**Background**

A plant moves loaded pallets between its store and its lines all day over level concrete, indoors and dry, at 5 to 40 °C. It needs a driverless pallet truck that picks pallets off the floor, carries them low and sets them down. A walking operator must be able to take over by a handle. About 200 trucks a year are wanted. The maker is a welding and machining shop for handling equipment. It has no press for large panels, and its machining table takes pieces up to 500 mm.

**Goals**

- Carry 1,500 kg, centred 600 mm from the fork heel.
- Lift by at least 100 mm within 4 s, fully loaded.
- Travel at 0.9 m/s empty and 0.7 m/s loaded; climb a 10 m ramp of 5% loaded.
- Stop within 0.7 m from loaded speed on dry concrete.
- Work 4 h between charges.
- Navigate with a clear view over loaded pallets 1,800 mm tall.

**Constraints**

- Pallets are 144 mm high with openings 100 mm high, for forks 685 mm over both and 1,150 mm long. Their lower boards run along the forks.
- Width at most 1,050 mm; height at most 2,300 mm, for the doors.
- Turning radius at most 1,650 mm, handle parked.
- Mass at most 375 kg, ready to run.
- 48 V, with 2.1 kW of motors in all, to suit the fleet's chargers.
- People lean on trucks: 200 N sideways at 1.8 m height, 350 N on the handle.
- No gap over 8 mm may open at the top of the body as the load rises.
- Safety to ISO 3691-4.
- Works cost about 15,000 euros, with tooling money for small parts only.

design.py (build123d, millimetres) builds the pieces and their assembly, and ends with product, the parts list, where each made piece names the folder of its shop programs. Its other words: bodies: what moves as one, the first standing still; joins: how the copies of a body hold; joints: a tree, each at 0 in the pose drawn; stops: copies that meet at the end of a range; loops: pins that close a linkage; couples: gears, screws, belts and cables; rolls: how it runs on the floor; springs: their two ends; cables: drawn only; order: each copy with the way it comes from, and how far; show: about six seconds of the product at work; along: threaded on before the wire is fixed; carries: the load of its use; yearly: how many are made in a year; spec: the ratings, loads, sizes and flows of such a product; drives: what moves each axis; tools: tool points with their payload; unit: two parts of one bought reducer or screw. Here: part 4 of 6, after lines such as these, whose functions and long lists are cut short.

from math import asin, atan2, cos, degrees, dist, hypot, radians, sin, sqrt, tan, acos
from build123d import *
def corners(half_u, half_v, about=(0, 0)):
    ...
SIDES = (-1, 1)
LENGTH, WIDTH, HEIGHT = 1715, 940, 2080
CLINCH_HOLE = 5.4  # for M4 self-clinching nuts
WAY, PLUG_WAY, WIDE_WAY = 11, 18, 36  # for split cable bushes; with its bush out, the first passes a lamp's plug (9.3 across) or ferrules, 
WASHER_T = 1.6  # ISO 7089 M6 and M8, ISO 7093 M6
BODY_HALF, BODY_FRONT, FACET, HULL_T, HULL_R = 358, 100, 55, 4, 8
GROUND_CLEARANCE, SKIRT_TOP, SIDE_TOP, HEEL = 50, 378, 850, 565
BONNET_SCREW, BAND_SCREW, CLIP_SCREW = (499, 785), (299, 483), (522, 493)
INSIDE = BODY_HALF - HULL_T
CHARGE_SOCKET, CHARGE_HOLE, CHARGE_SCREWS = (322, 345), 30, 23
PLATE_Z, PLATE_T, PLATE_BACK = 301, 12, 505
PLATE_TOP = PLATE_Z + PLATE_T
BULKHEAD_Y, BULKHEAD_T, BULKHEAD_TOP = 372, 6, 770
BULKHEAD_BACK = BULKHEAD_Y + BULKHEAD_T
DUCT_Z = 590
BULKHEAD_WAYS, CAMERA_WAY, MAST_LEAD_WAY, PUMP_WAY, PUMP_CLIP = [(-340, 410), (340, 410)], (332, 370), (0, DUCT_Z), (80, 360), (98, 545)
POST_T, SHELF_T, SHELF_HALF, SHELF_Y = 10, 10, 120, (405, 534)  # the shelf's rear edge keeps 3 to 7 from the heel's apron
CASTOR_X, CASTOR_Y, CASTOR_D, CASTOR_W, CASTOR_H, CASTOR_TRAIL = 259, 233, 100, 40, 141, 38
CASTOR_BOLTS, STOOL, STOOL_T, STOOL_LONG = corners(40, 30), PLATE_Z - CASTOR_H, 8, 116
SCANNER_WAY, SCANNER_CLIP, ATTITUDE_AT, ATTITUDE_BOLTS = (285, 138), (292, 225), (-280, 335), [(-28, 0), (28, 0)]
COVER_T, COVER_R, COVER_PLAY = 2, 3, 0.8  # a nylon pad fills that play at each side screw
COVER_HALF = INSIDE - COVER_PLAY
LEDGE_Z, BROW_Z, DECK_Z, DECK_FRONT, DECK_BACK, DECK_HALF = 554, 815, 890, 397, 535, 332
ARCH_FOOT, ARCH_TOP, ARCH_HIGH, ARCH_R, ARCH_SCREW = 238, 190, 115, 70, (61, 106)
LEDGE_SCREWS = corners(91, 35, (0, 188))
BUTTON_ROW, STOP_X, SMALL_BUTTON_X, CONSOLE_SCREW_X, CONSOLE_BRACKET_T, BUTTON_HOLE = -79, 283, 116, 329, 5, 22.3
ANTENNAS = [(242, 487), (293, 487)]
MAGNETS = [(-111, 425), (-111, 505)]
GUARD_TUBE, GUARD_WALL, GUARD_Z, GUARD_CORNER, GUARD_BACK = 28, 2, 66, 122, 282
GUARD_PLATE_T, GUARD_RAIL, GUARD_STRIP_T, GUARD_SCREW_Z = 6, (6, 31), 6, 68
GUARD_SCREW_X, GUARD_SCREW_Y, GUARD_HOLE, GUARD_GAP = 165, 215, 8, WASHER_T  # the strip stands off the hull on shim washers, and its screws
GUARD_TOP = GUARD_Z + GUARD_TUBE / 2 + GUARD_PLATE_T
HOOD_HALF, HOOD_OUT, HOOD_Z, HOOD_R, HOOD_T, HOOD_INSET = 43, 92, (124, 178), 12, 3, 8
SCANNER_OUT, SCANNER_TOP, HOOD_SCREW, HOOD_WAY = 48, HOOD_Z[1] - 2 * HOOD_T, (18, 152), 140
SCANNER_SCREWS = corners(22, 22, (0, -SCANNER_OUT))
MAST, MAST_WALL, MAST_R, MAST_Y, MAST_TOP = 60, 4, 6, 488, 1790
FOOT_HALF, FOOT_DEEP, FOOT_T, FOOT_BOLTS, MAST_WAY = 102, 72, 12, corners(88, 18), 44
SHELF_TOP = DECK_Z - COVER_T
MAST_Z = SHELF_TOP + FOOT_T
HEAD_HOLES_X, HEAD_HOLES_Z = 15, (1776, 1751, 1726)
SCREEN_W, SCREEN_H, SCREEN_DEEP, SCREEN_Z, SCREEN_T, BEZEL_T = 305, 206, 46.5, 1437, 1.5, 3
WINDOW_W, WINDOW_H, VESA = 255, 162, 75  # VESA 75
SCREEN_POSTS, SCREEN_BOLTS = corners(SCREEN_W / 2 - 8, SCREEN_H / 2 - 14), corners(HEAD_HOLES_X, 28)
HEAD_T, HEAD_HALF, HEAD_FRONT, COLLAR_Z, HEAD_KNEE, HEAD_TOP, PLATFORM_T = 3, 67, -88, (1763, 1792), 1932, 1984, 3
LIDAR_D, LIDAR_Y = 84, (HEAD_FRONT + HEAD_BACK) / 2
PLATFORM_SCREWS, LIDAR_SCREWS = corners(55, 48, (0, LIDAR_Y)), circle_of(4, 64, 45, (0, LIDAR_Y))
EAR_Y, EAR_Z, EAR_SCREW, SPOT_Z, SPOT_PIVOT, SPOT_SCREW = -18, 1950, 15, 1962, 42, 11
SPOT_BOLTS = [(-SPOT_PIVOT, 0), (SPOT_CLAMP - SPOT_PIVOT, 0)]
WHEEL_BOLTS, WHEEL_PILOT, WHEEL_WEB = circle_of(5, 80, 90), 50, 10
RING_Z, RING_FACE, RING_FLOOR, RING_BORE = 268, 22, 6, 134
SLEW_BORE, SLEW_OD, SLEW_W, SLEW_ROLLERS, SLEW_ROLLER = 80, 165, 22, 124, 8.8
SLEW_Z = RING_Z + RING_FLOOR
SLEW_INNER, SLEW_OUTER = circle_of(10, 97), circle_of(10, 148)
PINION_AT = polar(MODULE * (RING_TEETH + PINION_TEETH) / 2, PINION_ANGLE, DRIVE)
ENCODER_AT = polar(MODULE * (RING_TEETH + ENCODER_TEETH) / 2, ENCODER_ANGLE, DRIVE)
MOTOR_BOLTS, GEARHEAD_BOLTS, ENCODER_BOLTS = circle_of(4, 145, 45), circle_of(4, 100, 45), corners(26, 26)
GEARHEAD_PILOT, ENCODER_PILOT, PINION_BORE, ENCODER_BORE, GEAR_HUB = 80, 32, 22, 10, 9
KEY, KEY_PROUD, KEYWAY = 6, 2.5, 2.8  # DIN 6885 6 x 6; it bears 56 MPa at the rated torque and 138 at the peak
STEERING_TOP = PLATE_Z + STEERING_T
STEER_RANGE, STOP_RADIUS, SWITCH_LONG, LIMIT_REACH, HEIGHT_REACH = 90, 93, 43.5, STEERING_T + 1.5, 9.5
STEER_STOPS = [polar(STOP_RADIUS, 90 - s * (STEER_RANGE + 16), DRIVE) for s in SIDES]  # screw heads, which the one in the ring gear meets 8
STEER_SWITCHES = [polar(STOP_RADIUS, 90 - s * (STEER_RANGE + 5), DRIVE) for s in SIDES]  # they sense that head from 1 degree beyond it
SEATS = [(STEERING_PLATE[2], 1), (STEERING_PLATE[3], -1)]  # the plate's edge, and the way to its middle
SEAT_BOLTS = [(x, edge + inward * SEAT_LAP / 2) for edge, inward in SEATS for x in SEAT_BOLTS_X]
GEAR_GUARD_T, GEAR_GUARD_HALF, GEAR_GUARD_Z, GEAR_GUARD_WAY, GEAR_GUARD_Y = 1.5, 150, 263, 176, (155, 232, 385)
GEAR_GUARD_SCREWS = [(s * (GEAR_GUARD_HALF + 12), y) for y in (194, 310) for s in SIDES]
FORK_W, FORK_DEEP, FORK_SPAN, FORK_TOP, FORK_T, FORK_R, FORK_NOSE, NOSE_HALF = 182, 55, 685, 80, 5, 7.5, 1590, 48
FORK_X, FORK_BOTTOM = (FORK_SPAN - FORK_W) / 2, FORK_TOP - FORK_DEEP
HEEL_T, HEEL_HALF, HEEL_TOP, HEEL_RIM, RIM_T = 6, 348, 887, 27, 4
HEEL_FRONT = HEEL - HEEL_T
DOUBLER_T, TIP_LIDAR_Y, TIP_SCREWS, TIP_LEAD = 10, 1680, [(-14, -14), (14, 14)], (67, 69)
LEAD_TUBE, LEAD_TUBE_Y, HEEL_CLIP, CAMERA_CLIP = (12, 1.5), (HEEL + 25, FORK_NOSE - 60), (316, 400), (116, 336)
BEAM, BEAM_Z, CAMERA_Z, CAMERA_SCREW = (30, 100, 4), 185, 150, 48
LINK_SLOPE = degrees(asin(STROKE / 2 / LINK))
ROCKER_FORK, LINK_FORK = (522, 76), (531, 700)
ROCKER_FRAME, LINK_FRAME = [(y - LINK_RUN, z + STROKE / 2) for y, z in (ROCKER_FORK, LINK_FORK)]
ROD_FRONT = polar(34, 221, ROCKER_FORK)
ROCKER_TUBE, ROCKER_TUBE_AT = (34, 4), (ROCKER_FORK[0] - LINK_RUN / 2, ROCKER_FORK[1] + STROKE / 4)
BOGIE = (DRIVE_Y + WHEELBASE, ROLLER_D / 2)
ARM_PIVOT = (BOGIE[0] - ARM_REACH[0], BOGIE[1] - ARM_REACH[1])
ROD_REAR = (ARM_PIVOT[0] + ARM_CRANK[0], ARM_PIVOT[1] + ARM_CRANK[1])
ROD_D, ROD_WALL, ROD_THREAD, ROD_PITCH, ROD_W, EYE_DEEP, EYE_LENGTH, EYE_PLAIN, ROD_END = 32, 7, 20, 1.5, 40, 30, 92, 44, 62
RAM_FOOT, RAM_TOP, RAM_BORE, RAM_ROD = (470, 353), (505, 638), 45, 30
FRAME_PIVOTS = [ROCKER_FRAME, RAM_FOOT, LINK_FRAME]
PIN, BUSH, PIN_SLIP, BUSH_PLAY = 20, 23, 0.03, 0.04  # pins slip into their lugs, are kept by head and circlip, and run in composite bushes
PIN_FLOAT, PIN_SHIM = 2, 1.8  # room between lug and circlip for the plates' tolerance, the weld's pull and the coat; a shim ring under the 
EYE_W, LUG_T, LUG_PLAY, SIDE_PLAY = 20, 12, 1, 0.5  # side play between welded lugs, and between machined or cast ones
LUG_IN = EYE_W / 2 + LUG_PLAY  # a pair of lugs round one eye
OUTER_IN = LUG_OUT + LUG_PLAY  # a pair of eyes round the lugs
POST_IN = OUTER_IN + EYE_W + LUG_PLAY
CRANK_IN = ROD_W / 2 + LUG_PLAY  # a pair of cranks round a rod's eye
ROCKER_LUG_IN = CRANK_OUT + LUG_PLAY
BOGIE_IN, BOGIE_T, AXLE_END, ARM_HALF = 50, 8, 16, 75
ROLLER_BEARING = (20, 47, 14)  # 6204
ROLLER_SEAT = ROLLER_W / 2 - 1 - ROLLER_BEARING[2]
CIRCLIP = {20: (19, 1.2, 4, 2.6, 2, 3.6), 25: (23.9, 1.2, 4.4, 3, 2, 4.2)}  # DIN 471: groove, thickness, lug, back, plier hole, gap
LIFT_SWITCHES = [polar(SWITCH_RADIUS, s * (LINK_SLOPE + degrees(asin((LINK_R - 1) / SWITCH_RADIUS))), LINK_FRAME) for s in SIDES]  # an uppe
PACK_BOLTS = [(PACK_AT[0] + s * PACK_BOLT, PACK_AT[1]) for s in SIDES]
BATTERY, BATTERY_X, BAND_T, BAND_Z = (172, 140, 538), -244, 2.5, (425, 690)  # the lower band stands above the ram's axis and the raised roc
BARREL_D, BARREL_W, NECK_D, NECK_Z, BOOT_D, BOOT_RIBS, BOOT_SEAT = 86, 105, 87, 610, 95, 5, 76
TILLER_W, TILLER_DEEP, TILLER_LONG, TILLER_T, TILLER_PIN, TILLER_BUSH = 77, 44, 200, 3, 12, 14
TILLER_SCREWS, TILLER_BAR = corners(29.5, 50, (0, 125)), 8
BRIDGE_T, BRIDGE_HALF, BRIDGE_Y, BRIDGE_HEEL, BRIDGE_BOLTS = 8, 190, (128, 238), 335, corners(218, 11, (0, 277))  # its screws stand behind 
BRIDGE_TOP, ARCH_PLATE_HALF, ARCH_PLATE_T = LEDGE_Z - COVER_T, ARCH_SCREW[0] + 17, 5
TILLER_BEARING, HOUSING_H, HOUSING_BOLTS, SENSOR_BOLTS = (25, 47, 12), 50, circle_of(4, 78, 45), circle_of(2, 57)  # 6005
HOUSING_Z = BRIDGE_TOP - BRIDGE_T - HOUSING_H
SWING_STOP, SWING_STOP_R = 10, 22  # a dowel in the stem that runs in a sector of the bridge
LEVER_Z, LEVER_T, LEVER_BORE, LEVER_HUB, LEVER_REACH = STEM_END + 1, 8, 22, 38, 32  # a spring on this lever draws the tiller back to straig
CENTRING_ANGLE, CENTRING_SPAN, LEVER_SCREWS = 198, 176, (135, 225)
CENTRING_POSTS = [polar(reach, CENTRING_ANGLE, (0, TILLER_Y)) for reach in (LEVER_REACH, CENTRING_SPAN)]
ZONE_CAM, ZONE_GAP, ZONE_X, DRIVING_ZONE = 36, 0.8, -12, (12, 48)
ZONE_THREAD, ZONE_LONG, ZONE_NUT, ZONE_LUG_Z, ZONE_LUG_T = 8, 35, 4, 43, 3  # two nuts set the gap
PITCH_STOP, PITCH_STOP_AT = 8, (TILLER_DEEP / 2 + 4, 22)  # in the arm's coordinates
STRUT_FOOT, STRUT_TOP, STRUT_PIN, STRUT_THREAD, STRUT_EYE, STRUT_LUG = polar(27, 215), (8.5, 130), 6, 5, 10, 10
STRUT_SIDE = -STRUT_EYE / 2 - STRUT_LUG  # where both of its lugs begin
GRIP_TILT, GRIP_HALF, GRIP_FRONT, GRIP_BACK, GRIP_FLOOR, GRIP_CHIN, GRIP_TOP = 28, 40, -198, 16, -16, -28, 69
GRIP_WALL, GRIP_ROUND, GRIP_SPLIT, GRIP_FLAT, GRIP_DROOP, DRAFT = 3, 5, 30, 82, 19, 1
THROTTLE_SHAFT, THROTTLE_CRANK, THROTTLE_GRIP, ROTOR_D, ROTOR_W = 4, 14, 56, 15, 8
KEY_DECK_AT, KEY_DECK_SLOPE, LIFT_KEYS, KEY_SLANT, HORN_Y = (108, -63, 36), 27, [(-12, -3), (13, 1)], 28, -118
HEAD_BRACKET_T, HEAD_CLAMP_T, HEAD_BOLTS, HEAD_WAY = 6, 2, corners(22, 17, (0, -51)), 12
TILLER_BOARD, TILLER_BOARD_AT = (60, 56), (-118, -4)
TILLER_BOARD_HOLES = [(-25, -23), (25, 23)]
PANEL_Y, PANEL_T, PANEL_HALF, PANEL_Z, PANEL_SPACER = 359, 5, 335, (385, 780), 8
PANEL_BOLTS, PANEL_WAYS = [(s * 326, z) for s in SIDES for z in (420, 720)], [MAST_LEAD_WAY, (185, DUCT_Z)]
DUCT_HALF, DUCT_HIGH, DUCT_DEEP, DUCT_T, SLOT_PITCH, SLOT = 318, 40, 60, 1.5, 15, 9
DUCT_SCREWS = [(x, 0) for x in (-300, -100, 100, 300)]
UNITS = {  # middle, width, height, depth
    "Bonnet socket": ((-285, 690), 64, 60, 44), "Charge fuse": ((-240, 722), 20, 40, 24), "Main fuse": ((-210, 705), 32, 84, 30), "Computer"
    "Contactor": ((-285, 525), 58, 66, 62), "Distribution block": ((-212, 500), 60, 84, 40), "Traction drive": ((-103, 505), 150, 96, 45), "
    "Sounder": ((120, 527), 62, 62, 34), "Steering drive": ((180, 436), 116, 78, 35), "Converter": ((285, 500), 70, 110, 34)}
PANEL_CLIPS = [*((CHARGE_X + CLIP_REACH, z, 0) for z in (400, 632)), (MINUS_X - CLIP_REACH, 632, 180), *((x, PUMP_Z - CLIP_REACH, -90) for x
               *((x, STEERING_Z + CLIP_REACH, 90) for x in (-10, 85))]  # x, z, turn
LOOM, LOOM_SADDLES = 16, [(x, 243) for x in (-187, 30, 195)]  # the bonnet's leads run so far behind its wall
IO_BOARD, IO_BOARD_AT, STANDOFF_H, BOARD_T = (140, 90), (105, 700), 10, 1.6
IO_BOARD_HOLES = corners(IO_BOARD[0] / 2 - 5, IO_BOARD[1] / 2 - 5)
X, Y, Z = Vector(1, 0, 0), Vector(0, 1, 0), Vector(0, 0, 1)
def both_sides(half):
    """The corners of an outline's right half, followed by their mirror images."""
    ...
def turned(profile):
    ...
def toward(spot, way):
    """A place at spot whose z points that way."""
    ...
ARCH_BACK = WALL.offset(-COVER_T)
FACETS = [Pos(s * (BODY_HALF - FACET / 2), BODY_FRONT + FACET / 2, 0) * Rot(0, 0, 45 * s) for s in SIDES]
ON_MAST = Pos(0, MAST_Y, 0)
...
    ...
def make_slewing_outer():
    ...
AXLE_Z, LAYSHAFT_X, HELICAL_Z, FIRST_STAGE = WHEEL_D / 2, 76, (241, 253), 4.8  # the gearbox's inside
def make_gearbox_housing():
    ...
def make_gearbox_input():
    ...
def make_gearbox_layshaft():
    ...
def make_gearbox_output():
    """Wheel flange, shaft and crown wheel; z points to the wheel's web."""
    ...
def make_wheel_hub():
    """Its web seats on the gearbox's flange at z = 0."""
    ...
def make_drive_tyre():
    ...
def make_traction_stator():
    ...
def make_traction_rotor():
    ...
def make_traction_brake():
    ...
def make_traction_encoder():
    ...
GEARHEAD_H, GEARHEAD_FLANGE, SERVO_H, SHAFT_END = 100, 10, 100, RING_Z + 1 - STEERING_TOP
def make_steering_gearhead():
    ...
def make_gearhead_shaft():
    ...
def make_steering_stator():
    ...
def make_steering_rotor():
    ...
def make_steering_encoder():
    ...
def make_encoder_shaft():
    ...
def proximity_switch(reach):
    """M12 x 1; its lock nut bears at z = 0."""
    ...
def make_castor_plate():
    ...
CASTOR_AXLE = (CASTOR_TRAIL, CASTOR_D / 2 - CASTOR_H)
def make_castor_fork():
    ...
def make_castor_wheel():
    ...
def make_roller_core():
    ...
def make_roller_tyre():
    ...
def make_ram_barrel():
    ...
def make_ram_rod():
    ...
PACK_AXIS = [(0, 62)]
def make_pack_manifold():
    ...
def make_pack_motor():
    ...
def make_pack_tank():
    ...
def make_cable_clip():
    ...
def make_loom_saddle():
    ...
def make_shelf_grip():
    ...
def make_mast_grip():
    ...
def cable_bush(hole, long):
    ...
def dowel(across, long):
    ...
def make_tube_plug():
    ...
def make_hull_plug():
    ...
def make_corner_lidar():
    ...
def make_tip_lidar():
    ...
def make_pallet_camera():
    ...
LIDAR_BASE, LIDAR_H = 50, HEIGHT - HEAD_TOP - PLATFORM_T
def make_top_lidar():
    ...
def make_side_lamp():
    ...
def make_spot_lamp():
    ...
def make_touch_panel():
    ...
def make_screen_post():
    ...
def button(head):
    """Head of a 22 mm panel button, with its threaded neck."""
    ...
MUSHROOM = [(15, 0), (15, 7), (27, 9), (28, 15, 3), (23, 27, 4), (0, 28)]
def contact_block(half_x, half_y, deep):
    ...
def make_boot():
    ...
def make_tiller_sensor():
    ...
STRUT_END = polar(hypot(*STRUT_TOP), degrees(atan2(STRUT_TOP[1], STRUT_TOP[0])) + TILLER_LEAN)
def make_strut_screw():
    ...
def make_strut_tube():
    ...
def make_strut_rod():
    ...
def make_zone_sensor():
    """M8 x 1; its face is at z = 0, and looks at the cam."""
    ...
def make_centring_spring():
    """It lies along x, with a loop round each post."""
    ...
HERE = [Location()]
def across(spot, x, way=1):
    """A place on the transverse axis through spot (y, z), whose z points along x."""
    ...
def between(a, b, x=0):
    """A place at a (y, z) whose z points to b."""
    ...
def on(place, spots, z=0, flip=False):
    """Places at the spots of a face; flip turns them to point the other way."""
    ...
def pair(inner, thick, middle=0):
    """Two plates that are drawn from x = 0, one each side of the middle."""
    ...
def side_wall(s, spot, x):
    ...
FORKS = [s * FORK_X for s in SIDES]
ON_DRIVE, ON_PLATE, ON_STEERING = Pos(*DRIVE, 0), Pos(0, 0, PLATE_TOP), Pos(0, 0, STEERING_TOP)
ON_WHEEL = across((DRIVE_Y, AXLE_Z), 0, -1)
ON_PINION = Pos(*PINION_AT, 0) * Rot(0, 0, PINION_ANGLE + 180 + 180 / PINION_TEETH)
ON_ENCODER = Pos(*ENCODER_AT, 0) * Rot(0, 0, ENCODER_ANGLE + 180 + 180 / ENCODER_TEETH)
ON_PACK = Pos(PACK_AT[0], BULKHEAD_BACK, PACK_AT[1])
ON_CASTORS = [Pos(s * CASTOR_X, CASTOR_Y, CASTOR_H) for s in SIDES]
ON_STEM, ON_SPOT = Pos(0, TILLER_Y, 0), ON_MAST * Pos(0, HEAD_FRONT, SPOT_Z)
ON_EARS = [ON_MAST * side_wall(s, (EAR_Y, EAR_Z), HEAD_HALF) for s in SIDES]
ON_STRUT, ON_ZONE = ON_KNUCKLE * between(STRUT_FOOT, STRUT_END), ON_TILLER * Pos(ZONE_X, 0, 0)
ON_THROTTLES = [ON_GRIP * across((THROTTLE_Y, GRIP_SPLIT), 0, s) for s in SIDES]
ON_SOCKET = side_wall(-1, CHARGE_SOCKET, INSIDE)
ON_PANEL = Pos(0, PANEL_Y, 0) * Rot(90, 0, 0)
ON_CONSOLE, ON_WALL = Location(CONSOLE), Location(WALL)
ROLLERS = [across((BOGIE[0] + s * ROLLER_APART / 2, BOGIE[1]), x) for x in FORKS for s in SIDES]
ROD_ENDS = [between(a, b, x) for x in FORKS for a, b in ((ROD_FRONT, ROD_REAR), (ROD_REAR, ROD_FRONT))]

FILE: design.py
PIN_SEATS = {  # the axis, the middle of the pin, and the side that its head is on
    "Link pin": [(RAM_FOOT, 0, 1), (RAM_TOP, 0, 1)], "Heel pin": [(ROCKER_FORK, x, s) for s, x in zip(SIDES, FORKS)], "Rib pin": [(LINK_FORK, 0, 1)], "Post pin": [(LINK_FRAME, 0, 1)],
    "Rod pin": [*((spot, x, s) for s, x in zip(SIDES, FORKS) for spot in (ROD_FRONT, ROD_REAR)), *((ROCKER_FRAME, x, -s) for s, x in zip(SIDES, FORKS))],  # the last two hang the rocker
    "Arm pin": [(ARM_PIVOT, x, s) for s, x in zip(SIDES, FORKS)], "Bogie pin": [(BOGIE, x, s) for s, x in zip(SIDES, FORKS)]}
STOP_SEATS, MIDDLE_SEATS = on(ON_CONSOLE, [(s * STOP_X, BUTTON_ROW) for s in SIDES]), on(ON_CONSOLE, [(k * SMALL_BUTTON_X, BUTTON_ROW) for k in (-1, 0, 1)], -COVER_T)
CLIP_SEATS = [*(side_wall(s, CLIP_SCREW, INSIDE) for s in SIDES), *(Location(Plane((s * HEEL_CLIP[0], HEEL_FRONT, HEEL_CLIP[1]), X * -s, Y)) for s in SIDES),
              Location(Plane((CAMERA_CLIP[0], HEEL_FRONT, CAMERA_CLIP[1]), Z, Y))]
HARNESS_SEATS = [*(Location(Plane((s * SCANNER_CLIP[0], SCANNER_CLIP[1], PLATE_TOP), X * -s, -Z)) for s in SIDES), Location(Plane((PUMP_CLIP[0], BULKHEAD_BACK, PUMP_CLIP[1]), X, -Y)),
                 *(ON_PANEL * Pos(x, z, 0) * Rot(0, 0, turn) * Rot(180, 0, 0) for x, z, turn in PANEL_CLIPS)]
GUARD_SEATS = [p for s in SIDES for p in (toward((s * GUARD_SCREW_X, BODY_FRONT + HULL_T, GUARD_SCREW_Z), Y), toward((s * INSIDE, GUARD_SCREW_Y, GUARD_SCREW_Z), X * -s))]
PACK_SEATS = [toward((x, BULKHEAD_Y, z), -Y) for x, z in PACK_BOLTS]
ON_LEVER, ON_DUCT, ON_LOOM = ON_STEM * Pos(0, 0, LEVER_Z) * Rot(0, 0, CENTRING_ANGLE), ON_PANEL * Pos(0, DUCT_Z, 0), Location(ARCH_BACK)
SET_SCREW, SET_SCREW_LONG = Pos(0, 0, RING_Z + RING_FACE + GEAR_HUB / 2), 8

AT = {
    "Hull": HERE, "Drive plate": [Pos(0, 0, PLATE_Z)], "Steering plate": [Pos(0, 0, PLATE_Z)], "Bulkhead": [Pos(0, BULKHEAD_Y, 0)], "Mast post": pair(POST_IN, POST_T), "Mast shelf": [Pos(0, MAST_Y, SHELF_TOP - SHELF_T)],
    "Seat bar": [ON_PLATE * Pos(0, edge, 0) * Rot(0, 0, 180 * (inward < 0)) for edge, inward in SEATS], "Seat screw": on(Location(), SEAT_BOLTS, PLATE_Z, True),
    "Hull plug": [side_wall(-1, spot, BODY_HALF) for spot in FRAME_PIVOTS], "Ram lug": pair(LUG_IN, LUG_T), "Rocker hanger": [Pos(x - EYE_W / 2, 0, 0) for x in FORKS],
    "Hanger boss": [across(ROCKER_FRAME, x - ROD_W / 2) for x in FORKS], "Castor stool": [Pos(s * CASTOR_X, CASTOR_Y, 0) for s in SIDES],
    "Battery band": [Pos(BATTERY_X, BULKHEAD_BACK, z) for z in BAND_Z], "Console bracket": [Pos(s * CONSOLE_SCREW_X, 0, 0) for s in SIDES],
    "Castor plate": ON_CASTORS, "Castor fork": ON_CASTORS, "Castor wheel": [at * across(CASTOR_AXLE, 0) for at in ON_CASTORS],
    "Castor screw": [p for at in ON_CASTORS for p in on(at, CASTOR_BOLTS, -4, True)],
    # covers and console
    "Ledge band": HERE, "Ledge top": HERE, "Bonnet": HERE, "Hatch": HERE, "Hatch tongue": [ON_CONSOLE * Pos(0, 0, -COVER_T)], "Switch panel": MIDDLE_SEATS[1:2], "Bonnet cheek": pair(COVER_HALF - COVER_T, COVER_T),
    "Clinch nut": [side_wall(s, spot, COVER_HALF - COVER_T) * Rot(180, 0, 0) for spot in (BAND_SCREW, BONNET_SCREW) for s in SIDES],
    "Cover pad": [side_wall(s, spot, COVER_HALF) for spot in (BAND_SCREW, BONNET_SCREW) for s in SIDES], "Loom saddle": on(ON_LOOM, LOOM_SADDLES, 0, True),
    "Hood nut": [at * toward((s * HOOD_SCREW[0], -HOOD_T, HOOD_SCREW[1]), -Y) for at in FACETS for s in SIDES],
    "Side screw": [side_wall(s, spot, BODY_HALF) for spot in (BAND_SCREW, BONNET_SCREW, CLIP_SCREW) for s in SIDES],
    "Cable clip": CLIP_SEATS, "Clip nut": [at * Pos(0, 0, -2) * Rot(180, 0, 0) for at in CLIP_SEATS], "Clip screw": [at * Pos(0, 0, HEEL_T) for at in CLIP_SEATS[2:]],
    "Ledge screw": on(Location(), LEDGE_SCREWS, LEDGE_Z), "Arch screw": on(ON_WALL, [(s * ARCH_SCREW[0], ARCH_SCREW[1]) for s in SIDES]),
    "Console screw": on(ON_CONSOLE, [(s * CONSOLE_SCREW_X, BUTTON_ROW) for s in SIDES]), "Hatch magnet": on(Location(), MAGNETS, SHELF_TOP - SHELF_T),
    "Stop button": STOP_SEATS, "Stop contacts": STOP_SEATS, "Isolator knob": MIDDLE_SEATS[1:2], "Isolator contacts": MIDDLE_SEATS[1:2], "Start button": MIDDLE_SEATS[2:], "Start contacts": MIDDLE_SEATS[2:],
    "Mode selector": MIDDLE_SEATS[:1], "Mode lens": MIDDLE_SEATS[:1], "Mode contacts": MIDDLE_SEATS[:1],
    "Antenna": on(Location(), ANTENNAS, DECK_Z), "Antenna nut": on(Location(), ANTENNAS, DECK_Z - COVER_T, True),
    # guard
    "Guard tube": [Pos(0, 0, GUARD_Z)], "Guard plate": [Pos(0, 0, GUARD_TOP - GUARD_PLATE_T)], "Guard strip": HERE,
    "Guard washer": GUARD_SEATS, "Guard shim": [at * Pos(0, 0, -HULL_T - GUARD_GAP) for at in GUARD_SEATS], "Guard screw": [at * Pos(0, 0, WASHER_T) for at in GUARD_SEATS],
    "Tube plug": [toward((s * (WIDTH - GUARD_TUBE) / 2, GUARD_BACK, GUARD_Z), Y) for s in SIDES],
    "Cable bush": [*(at * toward((0, HULL_T, HOOD_WAY), Y) for at in FACETS), *(toward((s * (FORK_X + TIP_LEAD[0]), HEEL_FRONT, TIP_LEAD[1]), -Y) for s in SIDES), ON_SPOT * toward((0, -COVER_T, 0), -Y),
                   *(toward((x, BULKHEAD_BACK, z), Y) for x, z in BULKHEAD_WAYS), *on(ON_PLATE, both_sides([SCANNER_WAY]))],
    "Scanner bracket": FACETS, "Scanner hood": FACETS, "Corner lidar": FACETS, "Scanner screw": [p for at in FACETS for p in on(at, SCANNER_SCREWS, HOOD_Z[1])],
    "Hood screw": [at * toward((s * HOOD_SCREW[0], HULL_T, HOOD_SCREW[1]), Y) for at in FACETS for s in SIDES],
    # mast
    "Mast": [ON_MAST], "Mast foot": [ON_MAST * Pos(0, 0, SHELF_TOP)], "Mast cheek": [ON_MAST * Pos(0, 0, MAST_Z) * Rot(0, 0, a) for a in (180, 0)],
    "Mast wing": [ON_MAST * Pos(0, 0, MAST_Z) * Rot(0, 0, a) for a in (180, 0)], "Mast screw": on(ON_MAST, FOOT_BOLTS, SHELF_TOP - SHELF_T, True), "Mast nut": on(ON_MAST, FOOT_BOLTS, MAST_Z),
    "Shelf grip": [ON_MAST * Pos(0, 0, SHELF_TOP - SHELF_T)], "Mast grip": [ON_MAST * Pos(0, 0, MAST_TOP)],
    "Screen case": [ON_SCREEN], "Touch panel": [ON_SCREEN], "Screen bezel": [ON_SCREEN * Pos(0, 0, SCREEN_DEEP)], "Screen post": on(ON_SCREEN, SCREEN_POSTS, SCREEN_T),
    "Post screw": on(ON_SCREEN, SCREEN_POSTS, 0, True), "Bezel screw": on(ON_SCREEN, SCREEN_POSTS, SCREEN_DEEP + BEZEL_T), "Case screw": on(ON_SCREEN, SCREEN_BOLTS, SCREEN_T),
    "Panel screw": on(ON_SCREEN, corners(VESA / 2, VESA / 2), 0, True),
    "Head front": [ON_MAST], "Head back": [ON_MAST], "Head side left": [ON_MAST], "Head side right": [ON_MAST], "Lidar platform": [ON_MAST * Pos(0, 0, HEAD_TOP)],
    "Collar screw": [ON_MAST * toward((s * HEAD_HOLES_X, HEAD_FACE[-1][0], HEAD_HOLES_Z[0]), -Y) for s in SIDES],
    "Jack screw": [ON_MAST * toward((s * HEAD_HOLES_X, MAST / 2 + SET_SCREW_LONG, HEAD_HOLES_Z[0]), Y) for s in SIDES],
    "Platform screw": on(ON_MAST, PLATFORM_SCREWS, HEAD_TOP + PLATFORM_T), "Lidar screw": on(ON_MAST, LIDAR_SCREWS, HEAD_TOP, True),
    "Top lidar": [ON_MAST * Pos(0, 0, HEAD_TOP + PLATFORM_T)], "Lidar window": [ON_MAST * Pos(0, LIDAR_Y, HEAD_TOP + PLATFORM_T + LIDAR_BASE)],
    "Side lamp": ON_EARS, "Lamp screw": [p for at in ON_EARS for p in on(at, [(s * EAR_SCREW, 0) for s in SIDES], 13)], "Spot bracket": [ON_SPOT], "Spot lamp": [ON_SPOT],
    "Spot screw": [ON_SPOT * toward((s * SPOT_SCREW, -COVER_T, 0), -Y) for s in SIDES], "Spot pivot": [ON_SPOT * across(spot, s * 24, s) for s in SIDES for spot in SPOT_BOLTS],
    # steering and traction
    "Ring gear": [ON_DRIVE * Pos(0, 0, RING_Z)], "Slewing inner ring": [ON_DRIVE * Pos(0, 0, SLEW_Z)], "Slewing outer ring": [ON_DRIVE * Pos(0, 0, SLEW_Z)],
    "Bearing spacer": [ON_DRIVE * Pos(0, 0, SLEW_Z + SLEW_W)], "Ring screw": on(ON_DRIVE, SLEW_OUTER, SLEW_Z + SLEW_W - 5.4), "Slewing screw": on(ON_DRIVE, SLEW_INNER, STEERING_TOP),
    "Steering stop": [ON_DRIVE * Pos(0, STOP_RADIUS, RING_Z + RING_FACE), *on(Location(), STEER_STOPS, PLATE_Z, True)],
    "Limit switch": on(ON_STEERING, STEER_SWITCHES), "Height switch": [across(spot, POST_IN + POST_T) for spot in LIFT_SWITCHES],
    "Front gear guard": HERE, "Rear gear guard": HERE, "Gear guard screw": on(Location(), GEAR_GUARD_SCREWS, PLATE_Z - GEAR_GUARD_T, True),
    "Gearbox housing": [ON_DRIVE], "Gearbox input": [ON_DRIVE], "Gearbox layshaft": [ON_DRIVE * Pos(LAYSHAFT_X, 0, 0)], "Gearbox output": [ON_WHEEL],
    "Wheel hub": [ON_WHEEL], "Drive tyre": [ON_WHEEL], "Wheel screw": on(ON_WHEEL, WHEEL_BOLTS, WHEEL_WEB),
    **{name: [ON_STEERING * ON_DRIVE] for name in ("Traction stator", "Traction rotor", "Traction brake", "Traction encoder")}, "Motor screw": on(ON_STEERING * ON_DRIVE, MOTOR_BOLTS, 12),
    **{name: [ON_STEERING * Pos(*PINION_AT, 0)] for name in ("Steering gearhead", "Steering stator", "Steering rotor")}, "Gearhead shaft": [ON_STEERING * ON_PINION],
    "Gearhead screw": on(ON_STEERING * Pos(*PINION_AT, 0), GEARHEAD_BOLTS, GEARHEAD_FLANGE), "Steering pinion": [ON_PINION * Pos(0, 0, RING_Z)],
    "Steering encoder": [ON_STEERING * Pos(*ENCODER_AT, 0)], "Encoder shaft": [ON_STEERING * ON_ENCODER], "Encoder gear": [ON_ENCODER * Pos(0, 0, RING_Z)],
    "Encoder screw": on(ON_STEERING * Pos(*ENCODER_AT, 0), ENCODER_BOLTS, 6),
    "Set screw": [ON_PINION * SET_SCREW * across((0, 0), PINION_BORE / 2 + KEY_PROUD + SET_SCREW_LONG), ON_ENCODER * SET_SCREW * across((0, 0), ENCODER_BORE / 2 - 1 + SET_SCREW_LONG)],
    # fork frame and linkage
    "Fork": [Pos(x, 0, 0) for x in FORKS], "Fork nose": [Pos(x, 0, 0) for x in FORKS], "Heel wall": [Pos(0, HEEL, 0)], "Heel rim": [Pos(0, HEEL_FRONT, 0)], "Heel apron": HERE,
    "Fork doubler": [Pos(0, *ARM_PIVOT) * p for x in FORKS for p in pair(FORK_W / 2 - FORK_T - DOUBLER_T, DOUBLER_T, x)],
    "Heel beam": [Pos(0, HEEL_FRONT - BEAM[0] / 2, BEAM_Z + BEAM[1] / 2)], "Heel pad": [Pos(x, HEEL_FRONT - EYE_W / 2, 0) * Rot(0, 0, a) for x in FORKS for a in (180, 0)],
    "Lead tube": [toward((s * (FORK_X + TIP_LEAD[0]), LEAD_TUBE_Y[0], TIP_LEAD[1]), Y) for s in SIDES], "Heel rib": pair(LUG_IN, LUG_T), "Rocker lug": [p for x in FORKS for p in pair(ROCKER_LUG_IN, EYE_W, x)],
    "Tip lidar": [Pos(x, TIP_LIDAR_Y, FORK_TOP - FORK_T) for x in FORKS], "Tip screw": [p for x in FORKS for p in on(Pos(x, TIP_LIDAR_Y, FORK_TOP), TIP_SCREWS)],
    "Pallet camera": [Pos(0, HEEL_FRONT, CAMERA_Z)], "Camera screw": [toward((s * CAMERA_SCREW, HEEL, CAMERA_Z), Y) for s in SIDES],
    "Rocker plate": [p for x in FORKS for p in pair(CRANK_IN, LUG_T, x)], "Rocker tube": [Pos(0, *ROCKER_TUBE_AT)],
    "Upper link": [Pos(0, *LINK_FRAME) * Rot(-LINK_SLOPE, 0, 0) * p for p in pair(OUTER_IN, EYE_W)], "Link spacer": [across(LINK_FRAME, 0)],
    "Push rod": [at * Pos(0, 0, ROD_END) for at in ROD_ENDS[::2]], "Rod eye": ROD_ENDS[::2], "Left hand rod eye": ROD_ENDS[1::2],
    "Rod nut": [at * Pos(0, 0, ROD_END - 10) for at in ROD_ENDS[::2]], "Left hand rod nut": [at * Pos(0, 0, ROD_END - 10) for at in ROD_ENDS[1::2]],
    "Rod bush": [at * across((0, 0), -ROD_W / 2) for at in ROD_ENDS], "Roller arm": [Pos(x, *ARM_PIVOT) for x in FORKS],
    "Bogie plate": [Pos(0, *BOGIE) * p for x in FORKS for p in pair(BOGIE_IN, BOGIE_T, x)], "Roller axle": ROLLERS, "Roller core": ROLLERS, "Roller tyre": ROLLERS,
    **{f"Roller bearing {name} ring": [at * Rot(a, 0, 0) * Pos(0, 0, ROLLER_SEAT) for at in ROLLERS for a in (180, 0)] for name in ("inner", "outer")},
    "Bogie bush": [across(BOGIE, x + s * BOGIE_IN, s) for x in FORKS for s in SIDES],
    "Hanger bush": [across(ROCKER_FRAME, x + ROD_W / 2 * s, -s) for s, x in zip(SIDES, FORKS)], "Lug bush": [across(ROCKER_FORK, x + s * ROCKER_LUG_IN, s) for x in FORKS for s in SIDES],
    "Link bush": [across(spot, s * OUTER_IN, s) for s in SIDES for spot in (LINK_FRAME, LINK_FORK)], "Arm bush": [across(ARM_PIVOT, x + s * (ARM_HALF - EYE_W), s) for x in FORKS for s in SIDES],
    **{name: [across(spot, x + s * (PINS[name][1] / 2 + PIN_SHIM), s) for spot, x, s in seats] for name, seats in PIN_SEATS.items()},
    **{name + " shim": [across(spot, x + s * PINS[name][1] / 2, s) for spot, x, s in seats] for name, seats in PIN_SEATS.items()},
    **{name + " clip": [across(spot, x - s * (PINS[name][1] / 2 + PIN_FLOAT - PIN_SHIM + 0.05), -s) for spot, x, s in seats] for name, seats in PIN_SEATS.items()},
    "Ram barrel": [between(RAM_FOOT, RAM_TOP)], "Ram rod": [between(RAM_FOOT, RAM_TOP)], "Pack manifold": [ON_PACK], "Pack motor": [ON_PACK], "Pack tank": on(ON_PACK, PACK_AXIS),
    "Pack washer": PACK_SEATS, "Pack screw": [at * Pos(0, 0, WASHER_T) for at in PACK_SEATS],
    # tiller
    "Tiller bridge": HERE, "Arch plate": [Location(ARCH_BACK)], "Bridge screw": on(ON_PLATE, BRIDGE_BOLTS, BRIDGE_T), "Tiller housing": [ON_STEM * Pos(0, 0, HOUSING_Z)], "Housing screw": on(ON_STEM, HOUSING_BOLTS, BRIDGE_TOP),
    **{f"Tiller bearing {name} ring": [ON_STEM * Pos(0, 0, HOUSING_Z + z) for z in (0, HOUSING_H - TILLER_BEARING[2])] for name in ("inner", "outer")},
    "Tiller stem": [ON_STEM], "Stem clip": [ON_STEM * Pos(0, 0, HOUSING_Z - CIRCLIP[25][1] - 0.05)], "Tiller sensor": [ON_STEM * Pos(0, 0, HOUSING_Z)], "Tiller sensor ring": [ON_STEM * Pos(0, 0, HOUSING_Z)],
    "Sensor screw": on(ON_STEM, SENSOR_BOLTS, HOUSING_Z - 19, True), "Swing stop": [ON_STEM * toward((0, -SWING_STOP_R, BRIDGE_TOP - BRIDGE_T + 41), -Z)],
    "Centring lever": [ON_LEVER], "Lever screw": [ON_LEVER * Rot(0, 0, a) * across((0, LEVER_T / 2), LEVER_BORE / 2 - 0.02 + SET_SCREW_LONG) for a in LEVER_SCREWS], "Spring lug": [Pos(0, 0, LEVER_Z)],
    "Spring post": on(Location(), CENTRING_POSTS, LEVER_Z, True), "Centring spring": [ON_LEVER * Pos(LEVER_REACH, 0, 1 - STRUT_EYE)],
    "Boot": [ON_STEM * Pos(0, 0, LEDGE_Z)], "Tiller knuckle": [ON_KNUCKLE], "Knuckle screw": on(ON_KNUCKLE, KNUCKLE_BOLTS, KNUCKLE_SEAT), "Pitch stop": [ON_KNUCKLE * across(KNUCKLE_STOP, -50)],
    "Tiller bush": [ON_KNUCKLE * across((0, 0), s * (BARREL_W / 2 - 12.5), s) for s in SIDES], "Tiller pin": [ON_KNUCKLE * across((0, 0), 0)],
    "Strut foot": [ON_KNUCKLE * Pos(STRUT_SIDE, 0, 0)], "Strut lug": [ON_TILLER * Pos(STRUT_SIDE, *STRUT_TOP)], "Strut tube": [ON_STRUT], "Strut rod": [ON_STRUT],
    "Strut screw": [ON_KNUCKLE * across(spot, -STRUT_EYE / 2) for spot in (STRUT_FOOT, STRUT_END)],
    "Tiller arm": [ON_TILLER], "Tiller shroud": [ON_TILLER], "Tiller cover": [ON_TILLER * Pos(0, -TILLER_DEEP / 2, 0)], "Tiller bar": [ON_TILLER * Pos(s * TILLER_SCREWS[-1][0], -TILLER_DEEP / 2, 125) for s in SIDES],
    "Cover screw": [ON_TILLER * toward((x, -TILLER_DEEP / 2 - COVER_T, z), -Y) for x, z in TILLER_SCREWS],
    "Rear shroud": [ON_TILLER], "Hinge cover": [ON_KNUCKLE], "Hinge screw": [p for seat in HINGE_SEATS for p in on(ON_KNUCKLE * Location(seat), HINGE_HOLES)],
    "Zone lug": [ON_ZONE * Pos(0, 0, ZONE_LUG_Z)], "Zone sensor": [ON_ZONE * Pos(0, 0, ZONE_CAM + ZONE_GAP)], "Zone nut": [ON_ZONE * Pos(0, 0, ZONE_LUG_Z + ZONE_LUG_T), ON_ZONE * toward((0, 0, ZONE_LUG_Z), -Z)],
    **{name: [ON_GRIP] for name in ("Head bracket", "Grip shell", "Grip lid", "Belly button", "Throttle sensor")},
    "Head clamp": [ON_GRIP * Pos(0, 0, GRIP_FLOOR + GRIP_WALL)], "Head screw": on(ON_GRIP, HEAD_BOLTS, GRIP_FLOOR + GRIP_WALL + HEAD_CLAMP_T),
    "Head bush": on(ON_TILLER, [(HEAD_WAY, 0)], TILLER_LONG - HEAD_BRACKET_T, True),
    "Throttle": ON_THROTTLES, "Grip bar": ON_THROTTLES[1:], "Throttle rotor": ON_THROTTLES[1:], "Throttle shaft": on(ON_THROTTLES[1], [(0, -THROTTLE_CRANK)]),
    "Belly spring": [ON_GRIP * toward((x, BELLY_SEAT, z), Y) for x, z in BELLY_STEMS], "Belly pin": [ON_GRIP * across((BELLY_PIN_Y, GRIP_SPLIT), -16)], "Horn key": [ON_GRIP * Pos(0, HORN_Y, GRIP_TOP)],
    "Lift key": [ON_GRIP * seat for seat in KEY_SEATS], "Lid screw": [ON_GRIP * at * Pos(0, 0, -GRIP_WALL) * Rot(180, 0, 0) for at in GRIP_JOINTS], "Tiller board": [ON_GRIP * Pos(0, *TILLER_BOARD_AT)],
    "Grip screw": [*on(ON_GRIP * Pos(0, *TILLER_BOARD_AT), TILLER_BOARD_HOLES, BOARD_T), *on(ON_GRIP, SENSOR_SCREWS, SENSOR_SEAT + 3)],
    # electrics
    "Electrical plate": [Pos(0, PANEL_Y, 0)], "Plate spacer": on(ON_PANEL, PANEL_BOLTS, -PANEL_T - PANEL_SPACER), "Plate screw": on(ON_PANEL, PANEL_BOLTS),
    **{name: on(ON_PANEL, [spec[0]]) for name, spec in UNITS.items()}, "Unit screw": [p for name, spec in UNITS.items() for p in on(ON_PANEL * Pos(*spec[0], 0), unit_screws(name), 2)],

    "IO board": on(ON_PANEL, [IO_BOARD_AT], STANDOFF_H - PANEL_T), "Board standoff": on(ON_PANEL * Pos(*IO_BOARD_AT, 0), IO_BOARD_HOLES, -PANEL_T),
    "Board screw": on(ON_PANEL * Pos(*IO_BOARD_AT, 0), IO_BOARD_HOLES, STANDOFF_H - PANEL_T + BOARD_T),
    "Wiring duct": [ON_DUCT], "Duct lid": [ON_DUCT], "Duct screw": on(ON_DUCT, DUCT_SCREWS, DUCT_T), "Bonnet plug": on(ON_PANEL, [UNITS["Bonnet socket"][0]]),
    "Harness clip": HARNESS_SEATS, "Harness screw": [at * Pos(0, 0, -2) * Rot(180, 0, 0) for at in HARNESS_SEATS],
    "Way bush": [toward((MAST_LEAD_WAY[0], BULKHEAD_BACK, MAST_LEAD_WAY[1]), Y), *on(ON_PANEL, PANEL_WAYS, -PANEL_T, True)],
    "Lead bush": [*(toward((x, BULKHEAD_BACK, z), Y) for x, z in (PUMP_WAY, CAMERA_WAY)), ON_SCREEN * Pos(0, 0, SCREEN_T)],
    "Battery": [Pos(BATTERY_X, BULKHEAD_BACK + 2, PLATE_TOP)], "Charge socket": [ON_SOCKET], "Socket cap": [ON_SOCKET], "Socket screw": on(ON_SOCKET, [(s * CHARGE_SCREWS, 0) for s in SIDES], HULL_T),
    "Attitude sensor": on(ON_PLATE, [ATTITUDE_AT]), "Attitude screw": on(ON_PLATE * Pos(*ATTITUDE_AT, 0), ATTITUDE_BOLTS, 3)}

SCREWS = {  # those in metal go in with medium thread locker
    "ISO4762 M3x16": ["Lamp screw"], "ISO4762 M3x25": ["Sensor screw"], "ISO4762 M4x8": ["Attitude screw"], "ISO4762 M4x12": ["Encoder screw"], "ISO4762 M5x12": ["Head screw"],
    "ISO4762 M5x30": ["Ring screw"], "ISO4762 M6x20": ["Plate screw", "Knuckle screw", "Gearhead screw"], "ISO4762 M8x10": ["Steering stop"], "ISO4762 M8x12": ["Castor screw"],
    "ISO4762 M8x16": ["Bridge screw"], "ISO4762 M8x20": ["Motor screw", "Pack screw"], "ISO4762 M8x30": ["Mast screw"], "ISO4762 M10x20": ["Wheel screw"],
    "ISO7380 M3x5": ["Spot screw"], "ISO7380 M3x6": ["Post screw", "Board screw", "Platform screw", "Cover screw"], "ISO7380 M3x8": ["Hinge screw"], "ISO7380 M4x6": ["Case screw", "Duct screw"],
    "ISO7380 M4x8": ["Arch screw", "Panel screw", "Unit screw", "Collar screw", "Harness screw"], "ISO7380 M4x10": ["Lidar screw", "Hood screw"], "ISO7380 M5x8": ["Ledge screw", "Console screw", "Spot pivot", "Gear guard screw"],
    "ISO7380 M6x12": ["Guard screw"], "ISO7380 M8x20": ["Seat screw"], "ISO10642 M3x10": ["Bezel screw", "Tip screw", "Scanner screw"], "ISO10642 M4x10": ["Side screw", "Socket screw"], "ISO10642 M4x12": ["Camera screw", "Clip screw"],
    "ISO10642 M5x16": ["Housing screw"], "ISO10642 M5x30": ["Slewing screw"], "TAPPING 2.9x9.5": ["Grip screw"], "TAPPING 3.5x13": ["Lid screw"]}
SCREW = {name: size for size, names in SCREWS.items() for name in names}


def copies(name, piece=None):
    piece = piece or screw(SCREW[name])
    return [at * piece for at in AT[name]]


if __name__ == "__main__":
    bush, long_bush, shim, clip = ring(PIN + BUSH_PLAY, BUSH, EYE_W), ring(PIN + BUSH_PLAY, BUSH, ROD_W), ring(PIN + 0.1, PIN + 5, PIN_SHIM), circlip(PIN)
    set_screw, rod_nut = turned([(0, -SET_SCREW_LONG), (1.5, -SET_SCREW_LONG), (2, 0.5 - SET_SCREW_LONG), (2, 0), (0, 0)]), nut(ROD_THREAD, 30, 10)
    mushroom, contacts = button(MUSHROOM), contact_block(15, 16, 45)
    clinch_nut = turned([(2, -0.9), (CLINCH_HOLE / 2, -0.9), (CLINCH_HOLE / 2, 0), (3.95, 0), (3.95, 2), (2, 2)])
    assembly = Compound(children=[
        *copies("Hull", make_hull()),  # Hull
        *copies("Drive plate", make_drive_plate()),  # Drive plate
        *copies("Steering plate", make_steering_plate()),  # Steering plate
        *copies("Seat bar", make_seat_bar()),  # Seat bar
        *copies("Seat screw"),  # Seat screw
        *copies("Hull plug", make_hull_plug()),  # Hull plug
        *copies("Bulkhead", make_bulkhead()),  # Bulkhead
        *copies("Mast post", make_mast_post()),  # Mast post
        *copies("Mast shelf", make_mast_shelf()),  # Mast shelf
        *copies("Ram lug", make_ram_lug()),  # Ram lug
        *copies("Rocker hanger", make_rocker_hanger()),  # Rocker hanger
        *copies("Hanger boss", make_hanger_boss()),  # Hanger boss
        *copies("Castor stool", make_castor_stool()),  # Castor stool
        *copies("Battery band", make_battery_band()),  # Battery band
        *copies("Console bracket", make_console_bracket()),  # Console bracket
        *copies("Castor plate", make_castor_plate()),  # Castor plate
        *copies("Castor fork", make_castor_fork()),  # Castor fork
        *copies("Castor wheel", make_castor_wheel()),  # Castor wheel
        *copies("Castor screw"),  # Castor screw
        *copies("Ledge band", make_ledge_band()),  # Ledge band
        *copies("Ledge top", make_ledge_top()),  # Ledge top
        *copies("Bonnet", make_bonnet()),  # Bonnet
        *copies("Hatch", make_hatch()),  # Hatch
        *copies("Hatch tongue", make_hatch_tongue()),  # Hatch tongue
        *copies("Switch panel", make_switch_panel()),  # Switch panel
        *copies("Bonnet cheek", make_bonnet_cheek()),  # Bonnet cheek
        *copies("Clinch nut", clinch_nut),  # Clinch nut
        *copies("Cover pad", ring(4.3, 9, COVER_PLAY)),  # Cover pad
        *copies("Loom saddle", make_loom_saddle()),  # Loom saddle
        *copies("Hood nut", clinch_nut),  # Hood nut
        *copies("Side screw"),  # Side screw
        *copies("Cable clip", make_cable_clip()),  # Cable clip
        *copies("Clip nut", nut(4, 7, 3.2)),  # Clip nut
        *copies("Clip screw"),  # Clip screw
        *copies("Ledge screw"),  # Ledge screw
        *copies("Arch screw"),  # Arch screw
        *copies("Console screw"),  # Console screw
        *copies("Hatch magnet", turned([(0, 0), (4, 0), (4, 10), (0, 10)])),  # Hatch magnet
        *copies("Stop button", mushroom),  # Stop button
        *copies("Stop contacts", contacts),  # Stop contacts
        *copies("Isolator knob", mushroom),  # Isolator knob
        *copies("Isolator contacts", contact_block(22, 25, 58)),  # Isolator contacts
        *copies("Start button", button([(15, 0), (15, 6), (22, 8), (23, 13, 2), (17, 23, 3), (0, 24)])),  # Start button
        *copies("Start contacts", contacts),  # Start contacts
        *copies("Mode selector", button([(14, 0), (14, 18, 2), (0, 18)])),  # Mode selector
        *copies("Mode lens", turned([(0, 18), (8.5, 18), (8.5, 21, 2), (0, 21)])),  # Mode lens
        *copies("Mode contacts", contacts),  # Mode contacts
        *copies("Antenna", turned([(0, -10), (3, -10), (3, 0), (4.8, 0), (4.5, 14), (2.4, 57, 2), (0, 57)])),  # Antenna
        *copies("Antenna nut", nut(6, 10, 5.2)),  # Antenna nut
        *copies("Guard tube", make_guard_tube()),  # Guard tube
        *copies("Guard plate", make_guard_plate()),  # Guard plate
        *copies("Guard strip", make_guard_strip()),  # Guard strip
        *copies("Guard shim", ring(6.4, 12, WASHER_T)),  # Guard shim
        *copies("Guard washer", ring(6.4, 18, WASHER_T)),  # Guard washer
        *copies("Guard screw"),  # Guard screw
        *copies("Tube plug", make_tube_plug()),  # Tube plug
        *copies("Cable bush", cable_bush(WAY, 8)),  # Cable bush
        *copies("Scanner bracket", make_scanner_bracket()),  # Scanner bracket
        *copies("Scanner hood", make_scanner_hood()),  # Scanner hood
        *copies("Corner lidar", make_corner_lidar()),  # Corner lidar
        *copies("Scanner screw"),  # Scanner screw
        *copies("Hood screw"),  # Hood screw
        *copies("Mast", make_mast()),  # Mast
        *copies("Mast foot", make_mast_foot()),  # Mast foot
        *copies("Mast cheek", make_mast_cheek()),  # Mast cheek
        *copies("Mast wing", make_mast_wing()),  # Mast wing
        *copies("Mast screw"),  # Mast screw
        *copies("Mast nut", nut(8, 13, 6.8)),  # Mast nut
        *copies("Shelf grip", make_shelf_grip()),  # Shelf grip
        *copies("Mast grip", make_mast_grip()),  # Mast grip
        *copies("Screen case", make_screen_case()),  # Screen case
        *copies("Touch panel", make_touch_panel()),  # Touch panel
        *copies("Screen bezel", make_screen_bezel()),  # Screen bezel
        *copies("Screen post", make_screen_post()),  # Screen post
        *copies("Post screw"),  # Post screw
        *copies("Bezel screw"),  # Bezel screw
        *copies("Case screw"),  # Case screw
        *copies("Panel screw"),  # Panel screw
        *copies("Head front", make_head_front()),  # Head front
        *copies("Head back", make_head_back()),  # Head back
        *copies("Head side left", make_head_side_left()),  # Head side left
        *copies("Head side right", make_head_side_right()),  # Head side right
        *copies("Lidar platform", make_lidar_platform()),  # Lidar platform
        *copies("Collar screw"),  # Collar screw
        *copies("Jack screw", set_screw),  # Jack screw
        *copies("Platform screw"),  # Platform screw
        *copies("Lidar screw"),  # Lidar screw
        *copies("Top lidar", make_top_lidar()),  # Top lidar
        *copies("Lidar window", ring(LIDAR_D - 6, LIDAR_D, LIDAR_H - LIDAR_BASE - 2)),  # Lidar window
        *copies("Side lamp", make_side_lamp()),  # Side lamp
        *copies("Lamp screw"),  # Lamp screw
        *copies("Spot bracket", make_spot_bracket()),  # Spot bracket
        *copies("Spot lamp", make_spot_lamp()),  # Spot lamp
        *copies("Spot screw"),  # Spot screw
        *copies("Spot pivot"),  # Spot pivot
        *copies("Ring gear", make_ring_gear()),  # Ring gear
        *copies("Slewing inner ring", make_slewing_inner()),  # Slewing inner ring
        *copies("Slewing outer ring", make_slewing_outer()),  # Slewing outer ring
        *copies("Bearing spacer", make_bearing_spacer()),  # Bearing spacer
        *copies("Ring screw"),  # Ring screw
        *copies("Slewing screw"),  # Slewing screw
        *copies("Steering stop"),  # Steering stop
        *copies("Limit switch", proximity_switch(LIMIT_REACH)),  # Limit switch
        *copies("Height switch", proximity_switch(HEIGHT_REACH)),  # Height switch
        *copies("Front gear guard", make_front_gear_guard()),  # Front gear guard
        *copies("Rear gear guard", make_rear_gear_guard()),  # Rear gear guard
        *copies("Gear guard screw"),  # Gear guard screw
        *copies("Gearbox housing", make_gearbox_housing()),  # Gearbox housing
        *copies("Gearbox input", make_gearbox_input()),  # Gearbox input
        *copies("Gearbox layshaft", make_gearbox_layshaft()),  # Gearbox layshaft
        *copies("Gearbox output", make_gearbox_output()),  # Gearbox output
        *copies("Wheel hub", make_wheel_hub()),  # Wheel hub
        *copies("Drive tyre", make_drive_tyre()),  # Drive tyre
        *copies("Wheel screw"),  # Wheel screw
        *copies("Traction stator", make_traction_stator()),  # Traction stator
        *copies("Traction rotor", make_traction_rotor()),  # Traction rotor
        *copies("Traction brake", make_traction_brake()),  # Traction brake
        *copies("Traction encoder", make_traction_encoder()),  # Traction encoder
        *copies("Motor screw"),  # Motor screw
        *copies("Steering gearhead", make_steering_gearhead()),  # Steering gearhead
        *copies("Steering stator", make_steering_stator()),  # Steering stator
        *copies("Steering rotor", make_steering_rotor()),  # Steering rotor
        *copies("Gearhead shaft", make_gearhead_shaft()),  # Gearhead shaft
        *copies("Gearhead screw"),  # Gearhead screw
        *copies("Steering pinion", make_steering_pinion()),  # Steering pinion
        *copies("Steering encoder", make_steering_encoder()),  # Steering encoder
        *copies("Encoder shaft", make_encoder_shaft()),  # Encoder shaft
        *copies("Encoder gear", make_encoder_gear()),  # Encoder gear
        *copies("Encoder screw"),  # Encoder screw
        *copies("Set screw", set_screw),  # Set screw
        *copies("Fork", make_fork()),  # Fork
        *copies("Fork nose", make_fork_nose()),  # Fork nose
        *copies("Heel wall", make_heel_wall()),  # Heel wall
        *copies("Heel rim", make_heel_rim()),  # Heel rim
        *copies("Heel apron", make_heel_apron()),  # Heel apron
        *copies("Fork doubler", make_fork_doubler()),  # Fork doubler
        *copies("Heel beam", make_heel_beam()),  # Heel beam
        *copies("Heel pad", make_heel_pad()),  # Heel pad
        *copies("Lead tube", make_lead_tube()),  # Lead tube
        *copies("Heel rib", make_heel_rib()),  # Heel rib
        *copies("Rocker lug", make_rocker_lug()),  # Rocker lug
        *copies("Tip lidar", make_tip_lidar()),  # Tip lidar
        *copies("Tip screw"),  # Tip screw
        *copies("Pallet camera", make_pallet_camera()),  # Pallet camera
        *copies("Camera screw"),  # Camera screw
        *copies("Rocker plate", make_rocker_plate()),  # Rocker plate
        *copies("Rocker tube", make_rocker_tube()),  # Rocker tube
        *copies("Upper link", make_upper_link()),  # Upper link
        *copies("Link spacer", make_link_spacer()),  # Link spacer
        *copies("Push rod", make_push_rod()),  # Push rod
        *copies("Rod eye", make_rod_eye()),  # Rod eye
        *copies("Left hand rod eye", make_left_hand_rod_eye()),  # Left hand rod eye
        *copies("Rod nut", rod_nut),  # Rod nut
        *copies("Left hand rod nut", rod_nut),  # Left hand rod nut
        *copies("Rod bush", long_bush),  # Rod bush
        *copies("Roller arm", make_roller_arm()),  # Roller arm
        *copies("Bogie plate", make_bogie_plate()),  # Bogie plate
        *copies("Roller axle", make_roller_axle()),  # Roller axle
        *copies("Roller core", make_roller_core()),  # Roller core
        *copies("Roller tyre", make_roller_tyre()),  # Roller tyre
        *copies("Roller bearing inner ring", ring(ROLLER_BEARING[0], 28.6, ROLLER_BEARING[2])),  # Roller bearing inner ring
        *copies("Roller bearing outer ring", ring(29.2, *ROLLER_BEARING[1:])),  # Roller bearing outer ring
        *copies("Bogie bush", ring(PIN + BUSH_PLAY, BUSH, BOGIE_T)),  # Bogie bush
        *copies("Hanger bush", long_bush),  # Hanger bush
        *copies("Lug bush", bush),  # Lug bush
        *copies("Link bush", bush),  # Link bush
        *copies("Arm bush", bush),  # Arm bush
        *copies("Link pin", make_link_pin()),  # Link pin
        *copies("Heel pin", make_heel_pin()),  # Heel pin
        *copies("Rib pin", make_rib_pin()),  # Rib pin
        *copies("Post pin", make_post_pin()),  # Post pin
        *copies("Rod pin", make_rod_pin()),  # Rod pin
        *copies("Arm pin", make_arm_pin()),  # Arm pin
        *copies("Bogie pin", make_bogie_pin()),  # Bogie pin
        *copies("Link pin shim", shim),  # Link pin shim
        *copies("Link pin clip", clip),  # Link pin clip
        *copies("Heel pin shim", shim),  # Heel pin shim
        *copies("Heel pin clip", clip),  # Heel pin clip
        *copies("Rib pin shim", shim),  # Rib pin shim
        *copies("Rib pin clip", clip),  # Rib pin clip
        *copies("Post pin shim", shim),  # Post pin shim
        *copies("Post pin clip", clip),  # Post pin clip
        *copies("Rod pin shim", shim),  # Rod pin shim
        *copies("Rod pin clip", clip),  # Rod pin clip
        *copies("Arm pin shim", shim),  # Arm pin shim
        *copies("Arm pin clip", clip),  # Arm pin clip
        *copies("Bogie pin shim", shim),  # Bogie pin shim
        *copies("Bogie pin clip", clip),  # Bogie pin clip
        *copies("Ram barrel", make_ram_barrel()),  # Ram barrel
        *copies("Ram rod", make_ram_rod()),  # Ram rod
        *copies("Pack manifold", make_pack_manifold()),  # Pack manifold
        *copies("Pack motor", make_pack_motor()),  # Pack motor
        *copies("Pack tank", make_pack_tank()),  # Pack tank
        *copies("Pack washer", ring(8.4, 16, WASHER_T)),  # Pack washer
        *copies("Pack screw"),  # Pack screw
        *copies("Tiller bridge", make_tiller_bridge()),  # Tiller bridge
        *copies("Arch plate", make_arch_plate()),  # Arch plate
        *copies("Bridge screw"),  # Bridge screw
        *copies("Tiller housing", make_tiller_housing()),  # Tiller housing
        *copies("Housing screw"),  # Housing screw
        *copies("Tiller bearing inner ring", ring(TILLER_BEARING[0], 32, TILLER_BEARING[2])),  # Tiller bearing inner ring
        *copies("Tiller bearing outer ring", ring(32.6, *TILLER_BEARING[1:])),  # Tiller bearing outer ring
        *copies("Tiller stem", make_tiller_stem()),  # Tiller stem
        *copies("Stem clip", circlip(25)),  # Stem clip
        *copies("Tiller sensor", make_tiller_sensor()),  # Tiller sensor
        *copies("Tiller sensor ring", ring(TILLER_BEARING[0] + 0.06, 36, 13, -18)),  # Tiller sensor ring
        *copies("Sensor screw"),  # Sensor screw
        *copies("Swing stop", dowel(SWING_STOP, 40)),  # Swing stop
        *copies("Centring lever", make_centring_lever()),  # Centring lever
        *copies("Lever screw", set_screw),  # Lever screw
        *copies("Spring lug", make_spring_lug()),  # Spring lug
        *copies("Spring post", make_strut_screw()),  # Spring post
        *copies("Centring spring", make_centring_spring()),  # Centring spring
        *copies("Boot", make_boot()),  # Boot
        *copies("Tiller knuckle", make_tiller_knuckle()),  # Tiller knuckle
        *copies("Knuckle screw"),  # Knuckle screw
        *copies("Pitch stop", dowel(PITCH_STOP, 100)),  # Pitch stop
        *copies("Tiller bush", ring(TILLER_PIN + 0.03, TILLER_BUSH, 12)),  # Tiller bush
        *copies("Tiller pin", make_tiller_pin()),  # Tiller pin
        *copies("Strut foot", make_strut_foot()),  # Strut foot
        *copies("Strut lug", make_strut_lug()),  # Strut lug
        *copies("Strut tube", make_strut_tube()),  # Strut tube
        *copies("Strut rod", make_strut_rod()),  # Strut rod
        *copies("Strut screw", make_strut_screw()),  # Strut screw
        *copies("Tiller arm", make_tiller_arm()),  # Tiller arm
        *copies("Tiller shroud", make_tiller_shroud()),  # Tiller shroud
        *copies("Tiller cover", make_tiller_cover()),  # Tiller cover
        *copies("Tiller bar", make_tiller_bar()),  # Tiller bar
        *copies("Cover screw"),  # Cover screw
        *copies("Zone sensor", make_zone_sensor()),  # Zone sensor
        *copies("Zone lug", make_zone_lug()),  # Zone lug
        *copies("Zone nut", nut(ZONE_THREAD, 13, ZONE_NUT)),  # Zone nut
        *copies("Rear shroud", make_rear_shroud()),  # Rear shroud
        *copies("Hinge cover", make_hinge_cover()),  # Hinge cover
